**Product**
A 5 m optical data cable with a 200 Gb/s QSFP56 plug fixed to each end.

**Who needs it**
Data centres linking switches to server cards. Technicians change it by hand, with the rack running and neighbouring ports full.

**Goals**
- Four lanes of 50 Gb/s each way.
- Clicks in; released and withdrawn straight back, without tools, by at most 30 N.
- Survives a 90 N pull on the cable while latched.
- Cable never bent tighter than 30 mm radius, in the shipped coil or at the plug.

**Limits**
- Outside the cage: 21 mm wide, 13 mm high; 140 mm from the tip, all included, also during release.
- Whole cable: 160 g.
- Host supply: 3.3 V, 5 W an end.
- Case 0 to 70 °C; dry indoor air.
- Class A radio emissions.

**Host interface (SFF-8661, SFF-8679), mm**
- Plug section 18.35 x 8.5 nominal, to at least 52.4 from the tip.
- Cage stop 4.2 behind the tip, in a step at least 1.2 deep.
- Two side flaps, each pressing with up to 7 N, catch 29.6 behind the stop.
- Contact edge 16.4 x 1.0, middle 2.75 above the underside, 2.5 ahead of the stop; 38 pads at 0.8.
- Ahead of the stop, metal stays at least 1.9 above or 2.0 below the contact edge's middle. Lower metal is at most 15 wide and reaches at most 3.8 ahead. The sides stay open until 3.0 behind the stop.
- The host's heat sink rests on the top face.

**Volume and cost**
100,000 cables a year; a middle-priced product.

**Making**
We are an optical-module maker with board assembly, a clean room, machining, moulding, presswork, casting and finishing, and the usual suppliers of chips, fibre, extrusions, springs, fasteners and cut parts.

---

**What the port dictates**

The host fixes the front of the plug, so I place everything from the tip (y) and the underside (z). The stop is at y = 4.2 and the latch shoulders at 4.2 + 29.6 = 33.8. The board is 1.0 thick with its underside at z = 2.25, which puts its middle at 2.75.

Three loads matter: 90 N on the cable, 30 N at the hand grip, and 5 W of heat. The heat must reach the top face, where the host's sink rests.

**Turning the light inside 8.5 mm**

Over 5 m, multimode fibre and 850 nm lasers are enough, and their alignment is easier than single-mode's. The lasers lie flat on the board and shine upward, while the fibres leave backward.

Standing the fibres on the lasers would need a 90 degree bend. At 30 mm radius that takes 30 mm of height, and the plug has 8.5. Standing the lasers on a second, upright board would send the 50 Gb/s lanes round a corner joint, in only 4.35 mm between board and lid.

So a clear moulded block turns the light. Small lenses make it parallel, a 45 degree face reflects it, and a second row of lenses focuses it into a bought 12-fibre MT ferrule. Four outer fibres send and four receive. The block is polycarbonate. With an index near 1.57 it reflects totally beyond about 40 degrees, so the mirror needs no coating. Two moulded pins locate the ferrule, and a spring clip of 0.2 mm strip holds it on.

**A housing with a 0.65 mm lip**

The card's edge needs a guard below it. The host leaves at most 2.75 - 2.0 = 0.75 mm for that metal, so the lip is 0.65 thick. It is 14.5 wide and ends 3.55 ahead of the stop.

Machining 400,000 shell halves a year is too slow for a middle-priced product. Cast aluminium would save mass, but 0.65 mm is thin for it. Zinc fills such a lip, and 160 g leaves room for its weight. I use two zinc die castings, nickel over copper, parted at z = 5.4, the cable's axis. Draft is 0.6 degrees outside and 1.5 on most inside faces, and the recesses open toward the parting.

Four M1.6 x 6 screws enter from below into tapped spigots of the top shell. They engage 6.1 - 2.45 = 3.65 mm of thread. The front spigots also sit in notches of the board and key it. Eight small studs crush against the board and clamp it on the lower shell's ledges.

**Letting go of the cage**

With neighbouring ports full, fingers can't reach the plug's sides. A hinged bail with a 25 mm grip would sweep 25 mm of height, against the 13 allowed. I choose a slider that moves along the plug, with a long tab behind it.

The slider is one piece of 0.5 mm half-hard stainless strip: two arms joined by a bridge over the rear. Near each tip is a 19 degree ramp. At rest its crest lies 2.5 mm ahead of the shoulder, and a 2.5 mm pull brings it level. The crest then stands about 0.44 mm beyond the shoulder's square face. The arm flexes a little under the flap, and a 0.5 mm chamfer on the shoulder lifts the flap the rest of the way as the plug leaves. The pocket's floor, under 0.1 mm behind the arm, backs it.

Without friction, two flaps need 2 x 7 x tan 19° = 4.8 N. Two return springs add 2 x 2.6 = 5.2 N. Friction is the large unknown, so the fingers are to get a dry-film lubricant, not yet in the model. I estimate 15 to 21 N on the ramp and up to 29 N while withdrawing.

At full stroke a tooth on each arm meets the end of its notch in the bottom shell, and further pull draws out the plug. The springs, 1.8 mm across, return the slider until its lugs meet the top shell.

The tab is TPU moulded over two pierced tangs. Its legs pass either side of the cable boot, and its waisted grip lies behind them.

**Taking 90 N past the fibres**

The fibres must not carry the pull. The cable's aramid yarn is crimped by a copper ring onto a grooved zinc anchor, whose T-head sits in both shells. At a groove the barrel measures 3.3 outside and 2.0 inside: 90 / 5.4 mm² = 17 MPa. Each latch shoulder then takes 45 N. The cage flap lies outside the slider's arm, so it bears on only the outer 0.36 mm of the square face. Over the shoulder's full height that is 0.36 x 3.15 = 1.1 mm², or about 40 MPa, against 220 MPa at which zinc yields.

The anchor's stem lies under the jacket, which the same ring squeezes. The fibres are left 0.3% longer than the jacket, against an estimated 0.2% stretch at 90 N. A slotted TPE boot eases the bend at the exit.

**Heat and radio noise**

The retimer gives off 2.8 W. A 7 mm square silicone pad, squeezed from 1.0 to 0.8, joins it to a pedestal in the top shell. At 10 W/mK the pad costs 2.8 x 0.0008 / (10 x 0.000049) = 4.6 K. A second pad takes the optics' heat down to the bottom shell. That heat must cross the board in copper-filled vias, not yet modelled: plain FR4 at 0.3 W/mK would cost 1.66 x 0.001 / (0.3 x 0.000049) = 113 K.

The lanes carry energy near 13 GHz, where half a wavelength is about 11.5 mm. The screws are 42 mm apart along the seam, so metal contact at the screws alone would leave a slot that radiates. Tongues lap the seam beside the front of the card. From the front screws to the anchor, a conductive silicone cord lies in a groove on each side.

**How the pieces are made**

At 200,000 plugs a year, dedicated tools pay:
- Shells and anchor are die cast. Only the top shell is drilled and tapped.
- Slider and clip are stamped, so each keeps one thickness.
- Lens block and boot are injection moulded, and the gaskets compression moulded.
- Crimp rings are cut from tube, and thermal pads from sheet.
- The board is an eight-layer, low-loss FR4 laminate.

Chips, lasers, ferrules, screws, cable and the four coil ties are bought. The converter under the board must be a low-profile module, 1.4 high at most, because its room is 1.6; the model has only that room so far.

**Order of assembly**

1. Solder the board, bond the dies, then align and glue the lens block.
2. Thread boot, ring and anchor on the cable. Glue and polish the ferrule, crimp the ring and slide the boot home.
3. Push the ferrule on its pins and snap the clip over.
4. Lay the top shell on its back and hook in the slider with its tab.
5. Add springs, upper pad, board with cable end, and gaskets.
6. Close with the bottom shell and its pad, and drive four screws.
7. Program, test, coil and tie.

**Check against the brief**

- **Host interface:** met at nominal size for the metal and the card's outline; the 38 pads belong to the board's artwork and are to be checked there. The section is 18.35 wide at the seam and 18.24 at the underside, before plating, and 8.5 high up to 58 from the tip, against 52.4 asked. The stop's step is 1.4 deep, and the upper tip clears the card's middle by 2.65. The lip clears it by 2.1. The sides stay open to 3.03 behind the stop at the worst place; a margin of 0.03 is less than a casting's usual scatter, so the bottom shell's front wall must move back before release, and this is to be gauged on the first castings.
- **Size outside the cage:** met. 18.35 wide, 11.5 high, and 121.8 long, or 124.3 with the tab pulled, against 21, 13 and 140. The bend limiter still to come must keep within these.
- **200 Gb/s and emissions:** to be tested.
- **5 m length:** set at cutting; to be checked on each cable.
- **90 N pull:** metal stresses are low; latch, crimp and fibres are to be tested.
- **Click-in and 30 N withdrawal:** to be tested, the withdrawal at risk. The estimate reaches 29 N, and worn lubricant or stiffer flaps may pass 30. The shoulder's 45 degree chamfer must therefore be made shallower, and the estimate redone.
- **30 mm bend radius:** estimated at just over 30 mm in the coil's tightest turns; coil and lead-out are to be gauged, and wound wider if either is tighter. At the plug it is missed: the boot eases a side pull but can't enforce 30 mm. Before release it must become a bend limiter that locks at 30 mm radius; this reaches under the tab's grip, so the finger room there has to be tried. The model still has the slotted boot, not this limiter.
- **160 g:** estimated at 135 g; to be weighed.
- **5 W an end:** to be tested. Retimer, driver, amplifier and lasers take 2.8 + 0.9 + 0.7 + 0.06 = 4.46 W, leaving 0.54 W for control and conversion, whose draw is still to be worked out.
- **0 to 70 °C:** to be tested. I estimate the lasers at 12 K over the case, which holds only with the vias.
- **Dry indoor air:** met; it doesn't attack the nickel-plated zinc or stainless steel outside.
- **Cost:** not costed; pieces, tools and assembly are to be priced at 100,000 cables a year.

One more weak spot stays open. A push on the lip's end gives 6 x 6.63 / (14.5 x 0.65²) = 6.5 MPa a newton, so zinc yields there at about 34 N. The lip carries no load in service, but a dropped plug could bend it. The tip needs a cap until it is plugged in, which the model lacks.

design.py (build123d, millimetres) builds the pieces and their assembly, and ends with product, the parts list, where each made piece names the folder of its shop programs. Its other words: bodies: what moves as one, the first standing still; joins: how the copies of a body hold; joints: a tree, each at 0 in the pose drawn; flexible: thin and springy; stops: copies that meet at the end of a range; springs: their two ends; cables: drawn only; order: each copy with the way it comes from, and how far; show: about six seconds of the product at work; set: formed after fitting; in_place: wound, tied or threaded where it sits; yearly: how many are made in a year; spec: the ratings, loads, sizes and flows of such a product; tools: tool points with their payload.

FILE: design.py
"""200 Gb/s QSFP56 active optical cable, 5 m: two like plugs on a tied coil.

In a plug, x runs across, y from the tip toward the cable, and z up from its underside.
"""
from math import copysign, cos, radians, sin, sqrt, tan

from build123d import *


# Outside of the shells
width, height, length = 18.35, 8.5, 72  # SFF-8661
stop_y, stop_z, latch_y = 4.2, 7.1, 33.8  # SFF-8661 forward stop and latch shoulders
shoulder_lead = 0.5  # chamfer that lets a lifted cage flap pass
wall_y, lip = 7.4, 0.65  # the sides stay open for the host connector, SFF-8661
lip_w, lip_y, lip_root = 14.6, 0.6, 0.4  # the lower lip passes between that connector's feet, SFF-8661
ramp_y, hump_y, step_y, hump_z = 58, 62, 64.9, 11.5
key_x, key_y = 7.4, 22
window, window_x, window_y = 1.8, 6.3, 3.2
corner, edge = 0.6, 0.3
skin_draft, core_draft = 0.6, 1.5
side = width / 2

# Inside of the shells
seam, floor, ceiling = 5.4, 0.8, 7.6  # the cable lies in the seam's plane
room_x, rear_x, room_y, bulkhead, card_gap = 5.2, 4.2, 61, 1, 0.25
screw_x, screw_ys, boss, spigot = 6, (26, 68), 4.6, 3.3
screw_d, screw_length, screw_head, screw_rim, screw_sunk = 1.6, 6, 3, 0.3, 0.1
tap_drill, tap_depth, drill_depth = 1.25, 4.25, 4.85
screws = [(s * screw_x, y) for y in screw_ys for s in (-1, 1)]

# Release slider
sheet, bend_r, stroke, play, running = 0.5, 0.5, 2.5, 0.1, 0.2
bridge_y, arm_z, arm_h, finger_h = 65.2, height / 2, 5, 1.8
arm_x, dip, recess_x, pocket_x = side - 0.05 - sheet / 2, 0.85, 8.4, 7.7  # the pockets' floors back the arms while they lift the cage flaps
finger_y, dip_y, plate_end, bridge_gap = 30.2, 40.5, 74, 0.45
ear, ear_y, lip_x = 0.7, 36.8, 8.45  # the ears run behind lips of both shells, and keep the arms in
tang_x, tang_y, tang_z0, tang_z1, tang_hole, tang_holes = 8.35, 80, 6.2, 9.6, 1.6, (75.7, 78.4)
tooth_y, tooth, tooth_z = 64, 3, 0.3
arm_z0, arm_z1, bend_z = arm_z - arm_h / 2, arm_z + arm_h / 2, hump_z - sheet - bend_r
arm_line = [(arm_x - 0.45, finger_y), (arm_x + 0.05, latch_y - stroke), (arm_x - dip, latch_y + play),  # turned-in tip, crest, ramp of 19 degrees
            (arm_x - dip, 37.5), (arm_x, dip_y), (arm_x, 72.3), (tang_x, 73.2), (tang_x, tang_y)]
spring_d, spring_wire, spring_fitted, spring_free = 1.8, 0.25, 9.5, 11.5
spring_x, spring_y, spring_z = 7.4, 54.5, arm_z1 - sheet / 2
lug_x, lug_y, lug_z, lug_relief, pip_w, pip_l = 6.55, 52.5, arm_z1 - sheet - bend_r, 0.7, 0.9, 1

# Pull tab, from the front of its legs
tab_y, tab_length, tab_thick, leg_x = 72.8, 49, 2.4, 7.5
opening, opening_r, root_y, root_length, root_drop = 28.2, 4, 1.4, 7.2, 3.6
grip = [(side, 29.4, 3), (5.7, 37.2, 13), (9.8, tab_length, 3.5)]  # x, y, radius
dishes = [([(7.2, 30.2, 0.8), (4.6, 37.2, 13), (8.1, 47.6, 2.2)], 0.4),
          ([(3.9, 32.6, 1.3), (2.6, 38, 14), (4.2, 43.9, 1.5)], 0.7)]  # outline, depth

# Board and optics
card_w, card_t, card_y, card_z, card_bevel = 16.4, 1, 1.7, 2.25, 0.3  # SFF-8661 card
tail_w, card_end, notch = 11.6, 50, 3.3
card_top = card_z + card_t
tap_z = card_z + running  # the front spigots reach into the card's notches
spigot_l = seam - tap_z
ledge_x, stud, crush = 7.4, 0.5, 0.04
studs = [(s * x, y) for x, ys in ((ledge_x + 0.4, (9.5, 22.5)), (room_x + 0.35, (31, 39))) for y in ys for s in (-1, 1)]
retimer, retimer_h, retimer_y = 8, 1.2, 16.5
converter_x, converter_y, converter_room, converter_h = 2.5, 44.5, 4.4, 1.4  # a low-profile module
fibre_pitch, optic_y, optic_z, fibre_bow = 0.25, 35.5, card_top + 1.7, 0.15
array_w, array_l, array_h, array_x, carrier = 1, 0.3, 0.15, 1, (1.4, 0.8, 0.1)
die_w, die_l, die_h, die_x, bond_gap = 2.6, 1.6, 0.2, 1.7, 0.1
die_y = optic_y - array_l / 2 - bond_gap - die_l / 2  # the arrays stand against their dies
channels = [s * (array_x + (k - 1.5) * fibre_pitch) for s in (-1, 1) for k in range(4)]
lens_w, lens_y, lens_top, lens_wall, mirror_h, clip_bow = 9.6, 28.8, optic_z + 1.7, 1.1, 0.5, 0.5
lens_d, die_lens_r, die_gap, fibre_lens_r, fibre_gap = 0.24, 0.2, 0.33, 0.25, 0.4  # arrays and fibre ends lie at their lenses' foci
ferrule_y, pin_l, fibre_holes = 37.3, 1.6, 12
ferrule_w, ferrule_h, ferrule_l, flange, pin_d, pin_pitch = 6.4, 2.5, 8, (7, 2, 3), 0.7, 4.6  # MT, IEC 61754-5
clip_t, clip_r, clip_w, clip_slot, clip_slot_y, clip_lean, clip_flare = 0.2, 0.8, 7, 3.6, 41, radians(20), radians(35)
clip_leg = [(0, 0), (2.2 * sin(clip_lean), -2.2 * cos(clip_lean))]
clip_leg += [(clip_leg[1][0] - 1.3 * sin(clip_flare), clip_leg[1][1] - 1.3 * cos(clip_flare))]
clip_z, clip_front, clip_rear = lens_top + clip_t / 2, lens_y - 0.15, ferrule_y + ferrule_l + 0.7
clip_line = [(clip_front + y, clip_z + z) for y, z in reversed(clip_leg)] + [(clip_rear - y, clip_z + z) for y, z in clip_leg]
pad, pad_t, pad_fitted, heat_y = 7, 1, 0.8, 35

# Cable entry
cable_d, head_y, head_w, head_h, head_l = 3, 62.5, 7, 5.6, 1.6
neck_d, barrel_y, barrel_d, barrel_end, bore_d, groove_ys = 4, 65.8, 3.6, 71.5, 2, (67, 68.5, 70)
stem_d, stem_y, stem_end, stem_bore, jacket_crimped = 2.5, 72.2, 76.5, 1.2, 0.25  # the stem lies under the jacket, whose wall is 0.4
ring_y, ring_wall, ring_step, ring_end = 66, 0.4, 72, 76
collar_y, collar_d, throat_y, throat_d = 69.2, 7, 70.8, 5.8
boot_d, boot_taper_y, boot_end, boot_tip = 6.6, 86, 103, 5
slot_y, slot_pitch, slot_w, slot_web, slots = 88, 2.6, 0.6, 1.4, 6

# Shield gasket: from the front screws, past the spring, onto the anchor's head
gasket_d, groove_w, groove = 0.8, 1, 0.6
gasket_x, gasket_y = tail_w / 2 + play + groove_w / 2, head_y + head_l / 2
gasket_line = [(gasket_x, 29.2), (gasket_x, card_end + 0.5), (rear_x + 1.1, card_end + 1.6), (rear_x + 1.1, gasket_y), (head_w / 2 - 0.15, gasket_y)]

# Coil
coil_centre, coil_a, coil_b, coil_slant, turns, bundle_r = (56.5, 93.5), 48.5, 44, -41, 17, 5.7
tie_w, tie_t, tie_bore, tie_ribs, tie_angles = 10, 1.1, 14.6, 11, (191, 159, 119, -28)
coil_z, slack_angle = tie_bore / 2 + tie_t, 265
plugs = [Rot(X=3), Pos(235, 126) * Rot(Z=90)]

up = Plane.XY.offset(seam)
down = Plane((0, 0, seam), x_dir=(-1, 0, 0), z_dir=(0, 0, -1))
cable_axis = Axis((0, 0, seam), (0, 1, 0))
standing = (Align.CENTER, Align.CENTER, Align.MIN)


def both_sides(half):
    """A whole outline from its right half."""
    return [*half, *[(-x, *rest) for x, *rest in reversed(half)]]


def rounded(points, radius=0):
    """A face through points (x, y) or (x, y, corner radius)."""
    with BuildSketch(mode=Mode.PRIVATE) as shape:
        with BuildLine():
            FilletPolyline([p[:2] for p in points], radius=[(*p, radius)[2] for p in points], close=True)
        make_face()
    return shape.face()


def drafted(plane, outline, depth, angle=core_draft, radius=0):
    """A prism that stands on the plane and narrows away from it."""
    with BuildPart(mode=Mode.PRIVATE) as prism:
        extrude(outline, depth, dir=(0, 0, 1))
        draft(prism.faces() - prism.faces().filter_by(Axis.Z), Plane.XY, angle)
        if radius:
            fillet(prism.edges().group_by(Axis.Z)[-1], radius)
    return plane * prism.part


def strip(line, thickness, radius):
    """The section of a bent strip, from its middle line."""
    with BuildSketch(mode=Mode.PRIVATE) as section:
        with BuildLine():
            FilletPolyline(line, radius=radius + thickness / 2)
        trace(line_width=thickness)
    return section.sketch


def sink(plane, outline, depth, pair=False, radius=0, angle=core_draft, corners=0.5):
    """Sinks a drafted pocket into the part in hand, or a pair of them, left and right."""
    for s in (1, -1)[:1 + pair]:
        add(drafted(plane, rounded([(s * x, *rest) for x, *rest in outline], corners), depth, angle, radius), mode=Mode.SUBTRACT)


def box(x0, x1, y0, y1):
    return [(x0, y0), (x1, y0), (x1, y1), (x0, y1)]


def pedestal(y):
    return rounded(box(-pad / 2 - 0.2, pad / 2 + 0.2, y - pad / 2 - 0.2, y + pad / 2 + 0.2), corner)


def hollow_shell(plane, front_x, depth, travel, recess_depth):
    """What both shells have: the room, the arms' recesses with the latch shoulders and the ears' grooves, and the cable's seat."""
    y0, y1, neck_x = screw_ys[0] - boss / 2, screw_ys[0] + boss / 2, screw_x - boss / 2
    sink(plane, both_sides([(front_x, wall_y + bulkhead), (front_x, y0), (neck_x, y0), (neck_x, y1), (room_x, y1),
                            (room_x, card_end - 1), (rear_x, card_end), (rear_x, room_y)]), depth, radius=edge)
    sink(plane, [(pocket_x, latch_y, 0.2), (side - shoulder_lead, latch_y, 0.1), (side + 2, latch_y - shoulder_lead - 2), (side + 2, length + 2),
                 (recess_x, length + 2), (recess_x, dip_y + travel + dip), (pocket_x, dip_y + travel)], recess_depth, pair=True, angle=skin_draft)
    sink(plane, box(pocket_x, lip_x, latch_y + 0.3, ear_y + travel), recess_depth + ear, pair=True, angle=skin_draft, corners=running)
    sink(plane, box(-head_w / 2 - 0.15, head_w / 2 + 0.15, head_y - play, head_y + head_l + play), head_h / 2 + play)
    neck, chamber, throat = neck_d / 2 + 0.05, collar_d / 2 + play, throat_d / 2
    seat = [(0, room_y - 1), (neck, room_y - 1), (neck, barrel_y - play), (chamber, barrel_y), (chamber, throat_y - play),
            (throat, throat_y), (throat, length + 1), (0, length + 1)]
    revolve(up * rounded(seat), cable_axis, mode=Mode.SUBTRACT)


def make_top_shell(tapped=True):
    with BuildPart() as shell:
        add(drafted(up, rounded(both_sides([(side, 0, corner), (side, step_y)])), hump_z - seam, skin_draft))
        with BuildSketch(Plane.YZ):  # forward stop with its lead-in, face for the heat sink, ramp
            add(rounded([(-1, stop_z), (stop_y, stop_z), (stop_y, height - 0.3), (stop_y + 0.6, height), (ramp_y, height),
                         (hump_y, hump_z), (hump_y, hump_z + 1), (-1, hump_z + 1)]))
        extrude(amount=width, both=True, mode=Mode.SUBTRACT)
        flanks = shell.faces().filter_by(lambda f: abs(f.normal_at().X) > 0.99)
        fillet([e for f in flanks for e in f.edges() if e.center().Z > height - 0.2 and e.center().Y < step_y - 1 and e.length > 2], edge)
        # the rear, clear under the slider's bridge: only the arms bear
        add(drafted(up, rounded(box(-recess_x + 0.05, recess_x - 0.05, step_y - 1, length)), hump_z - sheet - bridge_gap - seam, skin_draft))
        fillet(shell.edges(Select.LAST).filter_by(Axis.Y).group_by(Axis.Z)[-1], bend_r)
        with BuildSketch(Plane.XY.offset(stop_z)):  # keying slot
            add(rounded(box(-side - 1, -key_x, 1, key_y), corner))
        extrude(amount=height, mode=Mode.SUBTRACT)
        with BuildSketch(up):
            with Locations((-window_x, window_y), (window_x, window_y)):
                RectangleRounded(window, window, edge)
        extrude(amount=stop_z - seam, mode=Mode.SUBTRACT)
        # inside
        hollow_shell(up, key_x - 0.8, ceiling - seam, length - bridge_y + 0.5, arm_z1 + running - seam)
        x, y = spring_x - spring_d / 2 - play, spring_y + spring_fitted + 0.02  # the springs' pockets, whose front ends stop the lugs
        sink(up, [(x, lug_y, running), (lip_x, lug_y, 0), (lip_x, y, 0), (x, y, running)], spring_z + spring_d / 2 + 0.15 - seam, pair=True, angle=skin_draft)
        with BuildSketch(up):  # the gaskets' grooves
            add(strip([(gasket_x, gasket_line[0][1] - running), *gasket_line[1:]], groove_w, groove_w / 2))
            mirror(about=Plane.YZ)
        extrude(amount=groove, mode=Mode.SUBTRACT)
        add(drafted(down.offset(seam - ceiling), pedestal(retimer_y), ceiling - card_top - retimer_h - pad_fitted))
        fillet(shell.edges(Select.LAST).group_by(Axis.Z)[-1], edge)
        stop = ferrule_y + ferrule_l + 0.15  # a post between the clip's legs keeps the ferrule on its pins
        add(drafted(down.offset(seam - ceiling), rounded(box(-1.4, 1.4, stop, stop + 1.2), edge), ceiling - optic_z - 0.7))
        add(drafted(down, rounded(box(-card_w / 2 + running, card_w / 2 - running, wall_y, wall_y + bulkhead - play), edge), seam - card_top - card_gap))
        for s in (-1, 1):  # tongues lap the seam, and their studs crush on the card, over the bottom shell's ledges
            for outline in (box(s * ledge_x, s * (card_w / 2 + play), wall_y + edge, screw_ys[0] - boss / 2),
                            box(s * room_x, s * (tail_w / 2 + play), screw_ys[0] + boss / 2 + 1, card_end - 1.5)):
                add(drafted(down, rounded(outline, running), seam - card_top - play))
        with Locations(down.offset(seam - card_top - play)):
            with Locations(studs):
                Cone(stud / 2, stud / 4, play + crush, align=standing)
        with Locations(down):  # the spigots end clear of the bottom shell, so that the screws shut the seam
            with Locations(screws):
                Cone(spigot / 2, spigot / 2 - 0.07, spigot_l, align=standing)
        chamfer(shell.edges().group_by(Axis.Z)[0], running)
        if tapped:
            with Locations([(x, y, tap_z) for x, y in screws]):
                Cylinder(screw_d / 2, tap_depth, align=standing, mode=Mode.SUBTRACT)
                Cylinder(tap_drill / 2, drill_depth, align=standing, mode=Mode.SUBTRACT)
            with Locations([(x, y, tap_z + drill_depth) for x, y in screws]):
                Cone(tap_drill / 2, 0, 0.3 * tap_drill, align=standing, mode=Mode.SUBTRACT)
    return shell.part


def make_bottom_shell():
    front = wall_y - (seam - lip) * (tan(radians(core_draft)) + tan(radians(skin_draft)))  # the front wall's two drafts meet at the lip's top
    outline = both_sides([(lip_w / 2, lip_y), (lip_w / 2, front, lip_root), (side, front, 0), (side, length)])
    with BuildPart() as shell:
        add(drafted(down, rounded(outline, corner), seam, skin_draft))
        fillet(shell.edges().group_by(Axis.Z)[0], 0.2)
        sink(down, box(-width, width, -2, wall_y), seam - lip)
        hollow_shell(down, ledge_x, seam - floor, stroke + 0.5, seam - arm_z0 + running)
        step = screw_ys[0] + boss / 2 - running
        sink(down, both_sides([(card_w / 2 + 0.2, wall_y - 1), (card_w / 2 + 0.2, step), (tail_w / 2 + 0.2, step),
                               (tail_w / 2 + 0.2, card_end + running)]), seam - card_z)
        with Locations((0, wall_y + bulkhead / 2, card_z - card_gap)):  # the bulkhead clears the lanes
            Box(card_w - 2.6, 2 * bulkhead, 1, align=standing, mode=Mode.SUBTRACT)
        add(drafted(Plane.XY.offset(floor), pedestal(heat_y), card_z - pad_fitted - floor))
        with BuildSketch(Plane.XY.offset(floor)):  # the floor clears the converter
            with Locations((converter_x, converter_y)):
                RectangleRounded(converter_room, converter_room, corner)
        extrude(amount=card_z - converter_h - running - floor, mode=Mode.SUBTRACT)
        sink(down, box(pocket_x - 0.05, side + 2, finger_y - 0.4, latch_y + 2), seam - arm_z + finger_h / 2 + running, pair=True)
        with Locations([(s * (lip_x + 1), tooth_y + tooth + stroke, 0) for s in (-1, 1)]):  # the notches' rear ends stop the slider
            Box(2, tooth + stroke + 0.3, arm_z0 - running, align=(Align.CENTER, Align.MAX, Align.MIN), mode=Mode.SUBTRACT)
        with Locations(down):
            with Locations(screws[2:]):
                Cone(spigot / 2 + 0.07, spigot / 2, spigot_l + running, align=standing, mode=Mode.SUBTRACT)
        with Locations(down.offset(seam)):
            with Locations(screws):
                CounterSinkHole(screw_d / 2 + play, screw_head / 2 + screw_sunk + screw_rim, card_z, 90)
    return shell.part


def arm_outline(top):
    """An arm from the side (y, z), up to the bends of its lug and of the bridge."""
    f0, f1, shoulder = arm_z - finger_h / 2, arm_z + finger_h / 2, latch_y + 0.6
    y0, y1, relief_z = lug_y - lug_relief, spring_y + pip_l + lug_relief, lug_z - 0.4
    return [(finger_y, f0), (shoulder, f0), (shoulder, arm_z0 - ear), (ear_y, arm_z0 - ear), (ear_y, arm_z0),
            (tooth_y, arm_z0, running), (tooth_y, tooth_z), (tooth_y + tooth, tooth_z), (tooth_y + tooth, arm_z0, running),
            (plate_end, arm_z0), (plate_end, tang_z0), (tang_y, tang_z0), (tang_y, tang_z1), (length, tang_z1, 0.7),
            (length, top, 0), (bridge_y, top, 0), (bridge_y, arm_z1), (y1, arm_z1), (y1, relief_z),
            (spring_y, relief_z), (spring_y, lug_z, 0), (lug_y, lug_z, 0), (lug_y, relief_z), (y0, relief_z), (y0, arm_z1),
            (ear_y, arm_z1), (ear_y, arm_z1 + ear), (shoulder, arm_z1 + ear), (shoulder, f1), (finger_y, f1)]


# A lug from above, from its bend inward; its pip enters the spring
lug_root, pip_x0, pip_x1 = arm_x - sheet / 2 - bend_r, spring_x - pip_w / 2, spring_x + pip_w / 2
lug_outline = [(lug_root, lug_y, 0), (lug_root, spring_y, 0), (pip_x1, spring_y, play), (pip_x1, spring_y + pip_l), (pip_x0, spring_y + pip_l),
               (pip_x0, spring_y, play), (lug_x, spring_y, play), (lug_x, lug_y)]


def make_release_slider():
    with BuildPart() as slider:
        extrude(strip(arm_line, sheet, bend_r), hump_z, dir=(0, 0, 1))
        with BuildSketch(Plane.YZ):
            add(rounded(arm_outline(bend_z), sheet / 2))
            with Locations([(y, (tang_z0 + tang_z1) / 2) for y in tang_holes]):
                Circle(tang_hole / 2, mode=Mode.SUBTRACT)
        extrude(amount=width, mode=Mode.INTERSECT)
        fold = strip([(lug_root - play, spring_z), (arm_x, spring_z), (arm_x, lug_z - play)], sheet, bend_r)
        extrude(Plane.XZ.offset(-lug_y) * fold, spring_y - lug_y, dir=(0, 1, 0))
        extrude(Pos(Z=arm_z1 - sheet) * rounded(lug_outline, sheet / 2), sheet, dir=(0, 0, 1))
        bridge = strip([(0, hump_z - sheet / 2), (arm_x, hump_z - sheet / 2), (arm_x, bend_z - sheet)], sheet, bend_r)
        extrude(Plane.XZ.offset(-length) * bridge, length - bridge_y, dir=(0, -1, 0))
        mirror(about=Plane.YZ)
    return slider.part


tab_place = Pos(0, tab_y, tang_z1)


def make_pull_tab(tangs=True):
    top = hump_z - tang_z1
    under = top - tab_thick
    with BuildPart() as tab:
        with BuildSketch(Plane.XY.offset(under)):
            add(rounded(both_sides([(leg_x, opening, opening_r), (leg_x, 0), (side, 0), *grip])))
        extrude(amount=tab_thick)
        fillet([e for e in tab.edges().group_by(Axis.Z)[-1] if e.center().Y > 0.1], 0.4)
        for outline, depth in dishes:
            extrude(Pos(Z=top) * rounded(both_sides(outline)), -depth, mode=Mode.SUBTRACT)
        with BuildPart():  # the legs are deeper round the tangs
            for x0, x1 in ((leg_x, side), (-side, -leg_x)):
                add(drafted(down.offset(seam - under), rounded(box(x0, x1, 0, root_length + root_drop + 1)), root_drop, skin_draft))
            slope = [(root_length, under - root_drop), (root_length + root_drop, under), (opening, under), (opening, under - root_drop)]
            extrude(Plane.YZ * rounded(slope), width, both=True, mode=Mode.SUBTRACT)
        extrude(Plane.YZ * rounded(box(-1, root_y, -hump_z, 0)), width, both=True, mode=Mode.SUBTRACT)  # clear of the slider's side plates
        if tangs:
            add(tab_place.inverse() * make_release_slider(), mode=Mode.SUBTRACT)
    return tab.part


def make_return_spring():
    with BuildPart() as spring:
        with BuildSketch():
            Circle(spring_d / 2)
            Circle(spring_d / 2 - spring_wire, mode=Mode.SUBTRACT)
        extrude(amount=spring_fitted)
    return spring.part


def make_screw():  # ISO 7046
    r, head_r = screw_d / 2, screw_head / 2
    with BuildPart() as screw:
        with BuildSketch(Plane.XZ):
            add(rounded([(0, 0), (head_r, 0), (head_r, -screw_rim), (r, r - head_r - screw_rim), (r, 0.2 - screw_length),
                         (r - 0.2, -screw_length), (0, -screw_length)]))
        revolve()
        for plane in (Plane.XZ, Plane.YZ):
            extrude(plane * rounded(both_sides([(0.3, -0.8), (0.85, 0)])), 0.2, both=True, mode=Mode.SUBTRACT)
    return screw.part


def make_circuit_board(bevelled=True):  # the notches key it on the front spigots
    with BuildPart() as board:
        with BuildSketch() as outline:
            Polygon(*both_sides([(card_w / 2, card_y), (card_w / 2, screw_ys[0]), (tail_w / 2, screw_ys[0]), (tail_w / 2, card_end)]), align=None)
            with Locations([(s * (screw_x + boss / 2), screw_ys[0]) for s in (-1, 1)]):
                SlotCenterToCenter(boss, notch, mode=Mode.SUBTRACT)
            fillet(outline.vertices().filter_by(lambda v: abs(v.X) > screw_x + play or v.Y > card_end - play), 0.5)
        extrude(amount=card_t)
        if bevelled:
            for z, s in ((0, 1), (card_t, -1)):
                extrude(Plane.YZ * rounded([(card_y, z), (card_y + card_bevel, z), (card_y, z + s * card_bevel)]), width, both=True, mode=Mode.SUBTRACT)
    return board.part


def make_block(w, l, h):
    """A chip or a die."""
    with BuildPart() as block:
        Box(w, l, h, align=standing)
    return block.part


def make_array():
    with BuildPart() as array:
        with Locations((0, (carrier[1] - array_l) / 2)):
            Box(*carrier, align=standing)
        Box(array_w, array_l, carrier[2] + array_h, align=standing)
    return array.part


def make_thermal_pad():  # before it is squeezed
    with BuildPart() as part:
        with BuildSketch():
            RectangleRounded(pad, pad, corner)
        extrude(amount=pad_t)
    return part.part

def make_shield_gasket():  # before it is squeezed
    with BuildPart() as gasket:
        with BuildLine() as path:
            FilletPolyline(gasket_line, radius=groove_w)
        with BuildSketch(Plane(gasket_line[0], z_dir=(0, 1, 0))):
            Circle(gasket_d / 2)
        sweep(path=path.line)
    return gasket.part


def sag(radius):
    """How far a lens stands out of its face."""
    return radius - sqrt(radius ** 2 - (lens_d / 2) ** 2)


def make_lens_block():
    foot_y, die_lens_z = lens_y + (lens_top - card_top) * tan(clip_lean), card_top + carrier[2] + array_h + die_gap
    mirror_edges = [(optic_y + s * mirror_h / 2, optic_z + s * mirror_h / 2) for s in (-1, 1)]
    with BuildPart() as lens:
        with BuildSketch(Plane.YZ):  # the clip snaps under its nose
            add(rounded([(foot_y, card_top), (ferrule_y, card_top), (ferrule_y, lens_top), (lens_y, lens_top, clip_r)]))
        extrude(amount=lens_w / 2, both=True)
        with BuildSketch(Plane.XZ):
            add(rounded(both_sides([(lens_w / 2 - 0.05, card_top), (lens_w / 2, lens_top - clip_r), (lens_w / 2 - 0.02, lens_top)])))
        extrude(amount=-length, mode=Mode.INTERSECT)
        with BuildSketch(Plane.XY.offset(lens_top)):  # ribs beside the clip
            with Locations([(s * (clip_w / 2 + 0.7), optic_y - 2) for s in (-1, 1)]):
                RectangleRounded(1, 5, edge)
        extrude(amount=clip_t)
        sink(down.offset(seam - lens_top), box(-clip_w / 2 - play, clip_w / 2 + play, foot_y + 0.5, ferrule_y + 1), clip_bow, radius=0.2)  # the clip's back bows into it
        sink(Plane.XY.offset(card_top), box(lens_wall - lens_w / 2, lens_w / 2 - lens_wall, foot_y + lens_wall, optic_y + 0.8),
             die_lens_z + sag(die_lens_r) - card_top, radius=0.2)  # room for the dies
        with BuildSketch(Plane.YZ):  # the foot of the pocket's rear wall is the 45 degree mirror
            add(rounded([(optic_y - 1.2, optic_z - mirror_h / 2, 0.5), *mirror_edges, (optic_y + 0.3, lens_top), (optic_y - 2, lens_top)]))
        extrude(amount=max(channels) + 0.6, both=True, mode=Mode.SUBTRACT)
        with BuildSketch(Plane.XZ.offset(-ferrule_y)):
            with Locations((0, optic_z)):
                RectangleRounded(3.4, 1, edge)
        extrude(amount=fibre_gap + sag(fibre_lens_r), mode=Mode.SUBTRACT)
        with Locations([(x, optic_y, die_lens_z + die_lens_r) for x in channels]):
            Sphere(die_lens_r, rotation=(90, 0, 0))
        with Locations([(x, ferrule_y - fibre_gap - fibre_lens_r, optic_z) for x in channels]):
            Sphere(fibre_lens_r, rotation=(0, 0, -90))
        with BuildSketch(Plane.XZ.offset(-ferrule_y)):  # MT guide pins
            with Locations((-pin_pitch / 2, optic_z), (pin_pitch / 2, optic_z)):
                Circle(pin_d / 2 - 0.005)
        extrude(amount=-pin_l)
        chamfer(lens.edges().group_by(Axis.Y)[-1], 0.1)
    return lens.part


def make_ferrule():  # MT, IEC 61754-5
    with BuildPart() as ferrule:
        with BuildSketch(Plane.XZ):
            Rectangle(ferrule_w, ferrule_h)
        extrude(amount=-ferrule_l)
        with Locations((0, ferrule_l - flange[1] / 2, 0)):
            Box(*flange)
        chamfer(ferrule.edges().group_by(Axis.Y)[-1], edge)
        with BuildSketch(Plane.XZ):
            with GridLocations(pin_pitch, 0, 2, 1):
                Circle(pin_d / 2)
            with GridLocations(fibre_pitch, 0, fibre_holes, 1):
                Circle(fibre_pitch / 4)
        extrude(amount=-ferrule_l, mode=Mode.SUBTRACT)
    return ferrule.part


def make_ferrule_clip():
    with BuildPart() as clip:
        extrude(Plane.YZ.offset(-clip_w / 2) * strip(clip_line, clip_t, clip_r), clip_w, dir=(1, 0, 0))
        extrude(rounded(box(-clip_slot / 2, clip_slot / 2, clip_slot_y, room_y), corner), height, mode=Mode.SUBTRACT)
    return clip.part


# The anchor's bore narrows from both ends, and is flared at both
head_bore = [(0, head_y), (bore_d / 2 + 0.4, head_y), (bore_d / 2 + 0.1, head_y + 0.4), (bore_d / 2 - 0.1, barrel_end - 0.8),
             (stem_bore / 2, stem_y), (0, stem_y)]
rear_bore = [(0, stem_end), (stem_bore / 2 + 0.2, stem_end), (stem_bore / 2 + 0.04, stem_end - 0.2), (stem_bore / 2, stem_y), (0, stem_y)]
grooves = [(barrel_d / 2 - depth, y + dy) for y in groove_ys for depth, dy in ((0, -0.4), (0.15, -0.2), (0.15, 0.2), (0, 0.4))]


def make_cable_anchor():
    r = barrel_d / 2
    with BuildPart() as anchor:
        with BuildSketch(Plane.XY):
            add(rounded([(0, head_y + 1), (neck_d / 2, head_y + 1), (neck_d / 2, barrel_y), (r, barrel_y + 0.1), *grooves,
                         (r, barrel_end), (stem_d / 2, stem_y), (stem_d / 2, stem_end - 0.2), (stem_d / 2 - play, stem_end), (0, stem_end)]))
        revolve(axis=Axis.Y)
        for plane in (Plane.XY, down.offset(seam)):
            add(drafted(plane, rounded(box(-head_w / 2, head_w / 2, head_y, head_y + head_l), 0.5), head_h / 2))
        for bore in (head_bore, rear_bore):
            revolve(rounded(bore), Axis.Y, mode=Mode.SUBTRACT)
    return anchor.part


def make_crimp_ring():  # as crimped: with the yarn into the barrel's grooves, and on the jacket over the stem
    on_jacket = stem_d / 2 + jacket_crimped
    inside = [(barrel_d / 2, ring_y), *grooves, (barrel_d / 2, ring_step), (on_jacket, ring_step + 1), (on_jacket, ring_end)]
    with BuildPart() as ring:
        with BuildSketch():
            add(rounded([*inside, *[(r + ring_wall, y) for r, y in reversed(inside)]]))
        revolve(axis=Axis.Y)
    return ring.part


boot_bore = [(0, collar_y), (barrel_d / 2 + ring_wall, collar_y), (barrel_d / 2 + ring_wall - 0.03, ring_step + 0.2),
             (cable_d / 2 + ring_wall, ring_step + 1.2), (cable_d / 2 + 0.05, boot_end), (0, boot_end)]


def make_boot():
    with BuildPart() as boot:
        with BuildSketch():
            add(rounded([*boot_bore[1:-1], (boot_tip / 2, boot_end, edge), (boot_d / 2, boot_taper_y, 40), (boot_d / 2, length + play),
                         (throat_d / 2, length + 0.05), (throat_d / 2, throat_y - 0.05), (collar_d / 2, throat_y - play), (collar_d / 2, collar_y)]))
        revolve(axis=Axis.Y)
        for k in range(slots):  # slots in crossed pairs let it bend
            with Locations(Pos(Y=slot_y + k * slot_pitch) * Rot(Y=90 * k)):
                with Locations((0, 0, (boot_d + slot_web) / 2), (0, 0, -(boot_d + slot_web) / 2)):
                    Box(2 * boot_d, slot_w, boot_d, mode=Mode.SUBTRACT)
    return boot.part


def make_coil_tie():
    """A ribbed hook-and-loop band, wrapped about x, whose end laps over it."""
    pitch = tie_w / tie_ribs
    with BuildPart() as tie:
        for r, arc in ((tie_bore / 2, 360), (tie_bore / 2 + tie_t - 0.3, 100)):
            ribs = [p for k in range(tie_ribs) for p in ((tie_w / 2 - k * pitch, r + tie_t - 0.25), (tie_w / 2 - (k + 0.5) * pitch, r + tie_t))]
            revolve(Rot(X=-10) * rounded([(-tie_w / 2, r + tie_t - 0.25), (-tie_w / 2, r), (tie_w / 2, r), *ribs]), Axis.X, arc)
    return tie.part


def on_coil(angle, out=0, rise=0):
    """A point in the bundle, so far outside and above its middle."""
    a = radians(angle)
    return Vector(*coil_centre, coil_z + rise) + Vector((coil_a + out) * cos(a), (coil_b + out) * sin(a)).rotate(Axis.Z, coil_slant)


def strand(turn):
    """The cable after so many turns: it winds from the outside of the bundle to its middle, and spreads and sags between the ties."""
    angle, r, lay = tie_angles[1] - 360 * turn, bundle_r * sqrt(1 - turn / (turns + 0.5)), radians(137.5) * turn
    slack = max(0, cos(radians(angle - slack_angle))) ** 2
    return on_coil(angle, r * (1 + slack / 4) * cos(lay) - 1.2 * slack, r * (1 - slack / 4) * sin(lay) - 2.5 * slack)


def tie_place(angle):
    return Plane(on_coil(angle), x_dir=on_coil(angle + 1) - on_coil(angle - 1), z_dir=(0, 0, 1)).location


if __name__ == "__main__":
    top_shell, bottom_shell, slider, tab = make_top_shell(), make_bottom_shell(), make_release_slider(), make_pull_tab()
    spring, screw, board, lens, ferrule = make_return_spring(), make_screw(), make_circuit_board(), make_lens_block(), make_ferrule()
    clip, thermal_pad, gasket = make_ferrule_clip(), make_thermal_pad(), make_shield_gasket()
    anchor, ring, boot, tie = make_cable_anchor(), make_crimp_ring(), make_boot(), make_coil_tie()
    chip, die, array = make_block(retimer, retimer, retimer_h), make_block(die_w, die_l, die_h), make_array()
    pads = [(0, heat_y, card_z - pad_fitted), (0, retimer_y, card_top + retimer_h + pad_fitted - pad_t)]
    assembly = Compound(children=[
        *[p * bottom_shell for p in plugs],  # Bottom shell
        *[p * top_shell for p in plugs],  # Top shell
        *[p * Pos(x, y, screw_sunk) * Rot(X=180) * screw for p in plugs for x, y in screws],  # Screw
        *[p * slider for p in plugs],  # Release slider
        *[p * tab_place * tab for p in plugs],  # Pull tab
        *[p * Pos(s * spring_x, spring_y, spring_z) * Rot(X=-90) * spring for p in plugs for s in (-1, 1)],  # Return spring
        *[p * Pos(Z=card_z) * board for p in plugs],  # Circuit board
        *[p * Pos(0, retimer_y, card_top) * chip for p in plugs],  # Retimer
        *[p * Pos(die_x, die_y, card_top) * die for p in plugs],  # Laser driver
        *[p * Pos(-die_x, die_y, card_top) * die for p in plugs],  # Receiver amplifier
        *[p * Pos(array_x, optic_y, card_top) * array for p in plugs],  # Laser array
        *[p * Pos(-array_x, optic_y, card_top) * array for p in plugs],
        *[p * lens for p in plugs],  # Lens block
        *[p * Pos(0, ferrule_y, optic_z) * ferrule for p in plugs],  # MT ferrule
        *[p * clip for p in plugs],  # Ferrule clip
        *[p * Pos(at) * thermal_pad for p in plugs for at in pads],  # Thermal pad
        *[p * Pos(Z=seam + groove - gasket_d / 2) * Rot(Y=turn) * gasket for p in plugs for turn in (0, 180)],  # Shield gasket
        *[p * Pos(Z=seam) * anchor for p in plugs],  # Cable anchor
        *[p * Pos(Z=seam) * ring for p in plugs],  # Crimp ring
        *[p * Pos(Z=seam) * boot for p in plugs],  # Boot
        *[tie_place(angle) * tie for angle in tie_angles],  # Coil tie
    ])


def at(n, x, y, z):
    """A point of plug n."""
    return list((plugs[n - 1] * Pos(x, y, z)).position)


def way(n, x, y, z):
    """A direction of plug n."""
    return list(Vector(at(n, x, y, z)) - Vector(at(n, 0, 0, 0)))


def copies(name, n, each):
    return [f"{name}-{each * (n - 1) + k + 1}" for k in range(each)]


def build_plug(n):
    above, below, behind = ({"from": way(n, *v), "travel": 15} for v in ((0, 0, 1), (0, 0, -1), (0, 1, 0)))
    lower_pad, upper_pad = copies("Thermal pad", n, 2)
    return [{"group": f"engine {n}", "steps": [
                {"put": [f"Circuit board-{n}"]},
                *[{"put": [f"{name}-{n}"], **above} for name in chips],
                {"put": [f"Lens block-{n}"], **above},
                {"put": [f"MT ferrule-{n}"], **behind},  # glued on the fibres and polished before the cable end is crimped
                {"put": [f"Ferrule clip-{n}"], **above}]},
            {"group": f"cable end {n}", "steps": [  # ring and boot slide up the cable, on which they were threaded first
                {"put": [f"Cable anchor-{n}"]},
                {"put": [f"Crimp ring-{n}"], **behind},
                {"put": [f"Boot-{n}"], **behind}]},
            {"group": f"latch {n}", "steps": [
                {"put": [f"Release slider-{n}"]},
                {"put": [f"Pull tab-{n}"], **behind}]},  # moulded on, not pushed on
            {"group": f"cover {n}", "steps": [
                {"put": [f"Bottom shell-{n}"]},
                {"put": [lower_pad], **above}]},
            {"group": f"plug {n}", "steps": [  # built in the top shell, which lies on its back
                {"put": [f"Top shell-{n}"]},
                {"put": [f"@latch {n}"], "path": [way(n, 0, length - bridge_y + 0.2, 0), way(n, 0, 0, -15)]},
                {"put": [*copies("Return spring", n, 2), upper_pad], **below},
                {"put": [f"@engine {n}", f"@cable end {n}"], **below},  # the fibres link them
                {"put": copies("Shield gasket", n, 2), **below},
                {"put": [f"@cover {n}"], **below},
                {"put": copies("Screw", n, 4), **below}]},
            {"put": [f"@plug {n}"], **above}]


def fibre(n, x):
    """A fibre of plug n. It is left long and bows, rises to the cable, gathers into two rows, and slides in the anchor."""
    start, s = ferrule_y + ferrule_l, copysign(1, x)
    rise = seam + s * fibre_pitch / 2 - optic_z
    return [["frame", at(n, x - s * gather * array_x, y, optic_z + gather * rise - bow * fibre_bow),
             way(n, -1.5 * s * bow * array_x / (head_y - start), 1, 1.5 * bow * rise / (head_y - start))]
            for gather, bow, y in ((0, 0, start), (0.5, 1, (start + head_y) / 2), (1, 0, head_y), (1, 0, stem_end))]


def bond_wire(n, x):
    """From a die of plug n straight to its array, 0.3 long."""
    return [["frame", at(n, x, die_y + die_l / 2 - 0.08, card_top + die_h), way(n, 0, 1, 1.5)],
            ["frame", at(n, x, optic_y - 0.08, card_top + carrier[2] + array_h), way(n, 0, 1, -1)]]


ends = (1, 2)
chips = ["Retimer", "Laser driver", "Receiver amplifier", "Laser array", "Photodiode array"]
lead = ["frame", list(on_coil(tie_angles[0] - 3, 9.5, 2.5)), [sin(radians(40)), cos(radians(40)), -0.05]]  # round the first tie, at a radius over 30
coil = [["frame", list(strand(k / 10)), list((strand(k / 10 + 0.001) - strand(k / 10)).normalized())] for k in range(10 * turns + 2)]
product = {
    "name": "200 Gb/s QSFP56 active optical cable, 5 m",
    "yearly": 100000,
    "pieces": {
        "Top shell": {"folder": "top_shell", "material": "zinc", "finish": "nickel"},
        "Bottom shell": {"folder": "bottom_shell", "material": "zinc", "finish": "nickel"},
        "Release slider": {"folder": "release_slider", "material": "stainless steel 304", "finish": "stainless steel"},  # half-hard strip, 760 MPa
        "Pull tab": {"folder": "pull_tab", "material": "TPU", "finish": "#dcbf9f plastic"},
        "Return spring": {"folder": "return_spring", "material": "stainless steel 304", "finish": "stainless steel"},
        "Circuit board": {"folder": "circuit_board", "material": "FR4", "finish": "green plastic"},  # low-loss laminate
        "Lens block": {"folder": "lens_block", "material": "PC", "finish": "clear"},
        "Ferrule clip": {"folder": "ferrule_clip", "material": "stainless spring steel 301", "finish": "stainless steel", "flexible": True},
        "Thermal pad": {"folder": "thermal_pad", "material": "silicone", "finish": "#8fa3b8 rubber"},  # filled, 10 W/mK
        "Shield gasket": {"folder": "shield_gasket", "material": "silicone", "finish": "dark grey rubber"},  # filled, conductive
        "Cable anchor": {"folder": "cable_anchor", "material": "zinc", "finish": "nickel"},
        "Crimp ring": {"folder": "crimp_ring", "material": "copper", "finish": "copper", "set": True},
        "Boot": {"folder": "boot", "material": "TPE", "finish": "black rubber"},
        "Screw": {"bought": "countersunk screw ISO 7046 M1.6x6 with locking patch", "material": "stainless steel 304", "finish": "stainless steel",
                  "threads": [{"male": True, "d": screw_d, "pitch": 0.35, "from": [0, 0, -1], "to": [0, 0, -screw_length]}]},
        "Retimer": {"bought": "4 x 50G PAM4 retimer chip, BGA 8 x 8, 2.8 W", "material": "silicon", "finish": "black plastic", "grams": 0.2},
        "Laser driver": {"bought": "quad VCSEL driver die 3.3 V 0.9 W", "material": "silicon", "finish": "dark grey plastic", "grams": 0.002},
        "Receiver amplifier": {"bought": "quad transimpedance amplifier die 3.3 V 0.7 W", "material": "silicon", "finish": "dark grey plastic", "grams": 0.002},
        "Laser array": {"bought": "1 x 4 VCSEL array on carrier, 850 nm 0.06 W", "material": "gallium arsenide", "finish": "gold", "grams": 0.001},
        "Photodiode array": {"bought": "1 x 4 PIN photodiode array on carrier, 850 nm", "material": "gallium arsenide", "finish": "gold", "grams": 0.001},
        "MT ferrule": {"bought": "MT ferrule, 12 fibres, multimode", "material": "PPS-GF40", "finish": "black plastic", "grams": 0.25},
        "Coil tie": {"bought": "hook-and-loop cable tie, 10 mm wide", "material": "fabric", "finish": "black fabric", "grams": 0.4},
    },
    "bodies": {"frame": [], **{f"slider {n}": [f"Release slider-{n}", f"Pull tab-{n}"] for n in ends}},
    "joins": [[f"{a}-{n}", f"{b}-{n}", how] for n in ends for a, b, how in [
        ("Pull tab", "Release slider", "overmould"), ("Retimer", "Circuit board", "solder"),
        *[(name, "Circuit board", "glue") for name in (*chips[1:], "Lens block")],
        ("Ferrule clip", "Lens block", "snap"), ("Crimp ring", "Cable anchor", "crimp")]]  # the cable's yarn lies in the crimp
    # The pads stick by their own tack
    + [[copy, f"{shell}-{n}", "glue"] for n in ends for copy, shell in zip(copies("Thermal pad", n, 2), ("Bottom shell", "Top shell"))],
    "joints": [{"name": f"release {n}", "type": "slide", "on": "frame", "moves": f"slider {n}", "at": at(n, 0, bridge_y, arm_z),
                "axis": way(n, 0, 1, 0), "range": [0, stroke]} for n in ends],
    "stops": [{"joint": f"release {n}", "at": end, "between": [f"Release slider-{n}", f"{shell}-{n}"]}
              for n in ends for end, shell in ((0, "Top shell"), (stroke, "Bottom shell"))],
    "springs": [{"copy": copy, "from": ["frame", at(n, s * spring_x, spring_y + spring_fitted, spring_z)], "to": [f"slider {n}", at(n, s * spring_x, spring_y, spring_z)]}
                for n in ends for s, copy in zip((-1, 1), copies("Return spring", n, 2))],
    # Eight OM3 fibres lie loose in aramid and a low-smoke jacket, 0.3% longer than it; 90 N stretch it by 0.2%
    "cables": [{"d": cable_d, "finish": "#45c4c8 plastic", "through": [
                    *[["frame", at(1, 0, y, seam), way(1, 0, 1, 0)] for y in (stem_y, boot_end)], lead, *coil,
                    *[["frame", at(2, 0, y, seam), way(2, 0, -1, 0)] for y in (boot_end, stem_y)]]},
               *[{"d": fibre_pitch, "finish": "#e8d9a0 plastic", "through": fibre(n, x)} for n in ends for x in channels],
               *[{"d": 0.025, "finish": "gold", "through": bond_wire(n, x + s * fibre_pitch / 4)}  # signal and return of each channel
                 for n in ends for x in channels for s in (-1, 1)]],
    "order": [*build_plug(1), *build_plug(2), {"put": copies("Coil tie", 1, len(tie_angles)), "in_place": "wound"}],
    "show": [{"move": {f"release {n}": end}, "seconds": 1.5} for n in ends for end in (stroke, 0)],
    "spec": {"mates": [["Top shell-2", "QSFP module"], ["MT ferrule-2", "MT ferrule"]],
             "swap": {"pull": way(2, 0, 1, 0), "grip": "Pull tab-2", "release": "release 2", "tools": False},
             "volts": 3.3, "watts": 10,  # rated 5 W at each end
             "loads": [load for n in ends for load in ({"joint": f"release {n}", "newtons": 30},  # extraction, and a pull on the cable
                                                       {"on": f"Cable anchor-{n}", "newtons": 90, "way": way(n, 0, 1, 0)})]},
}
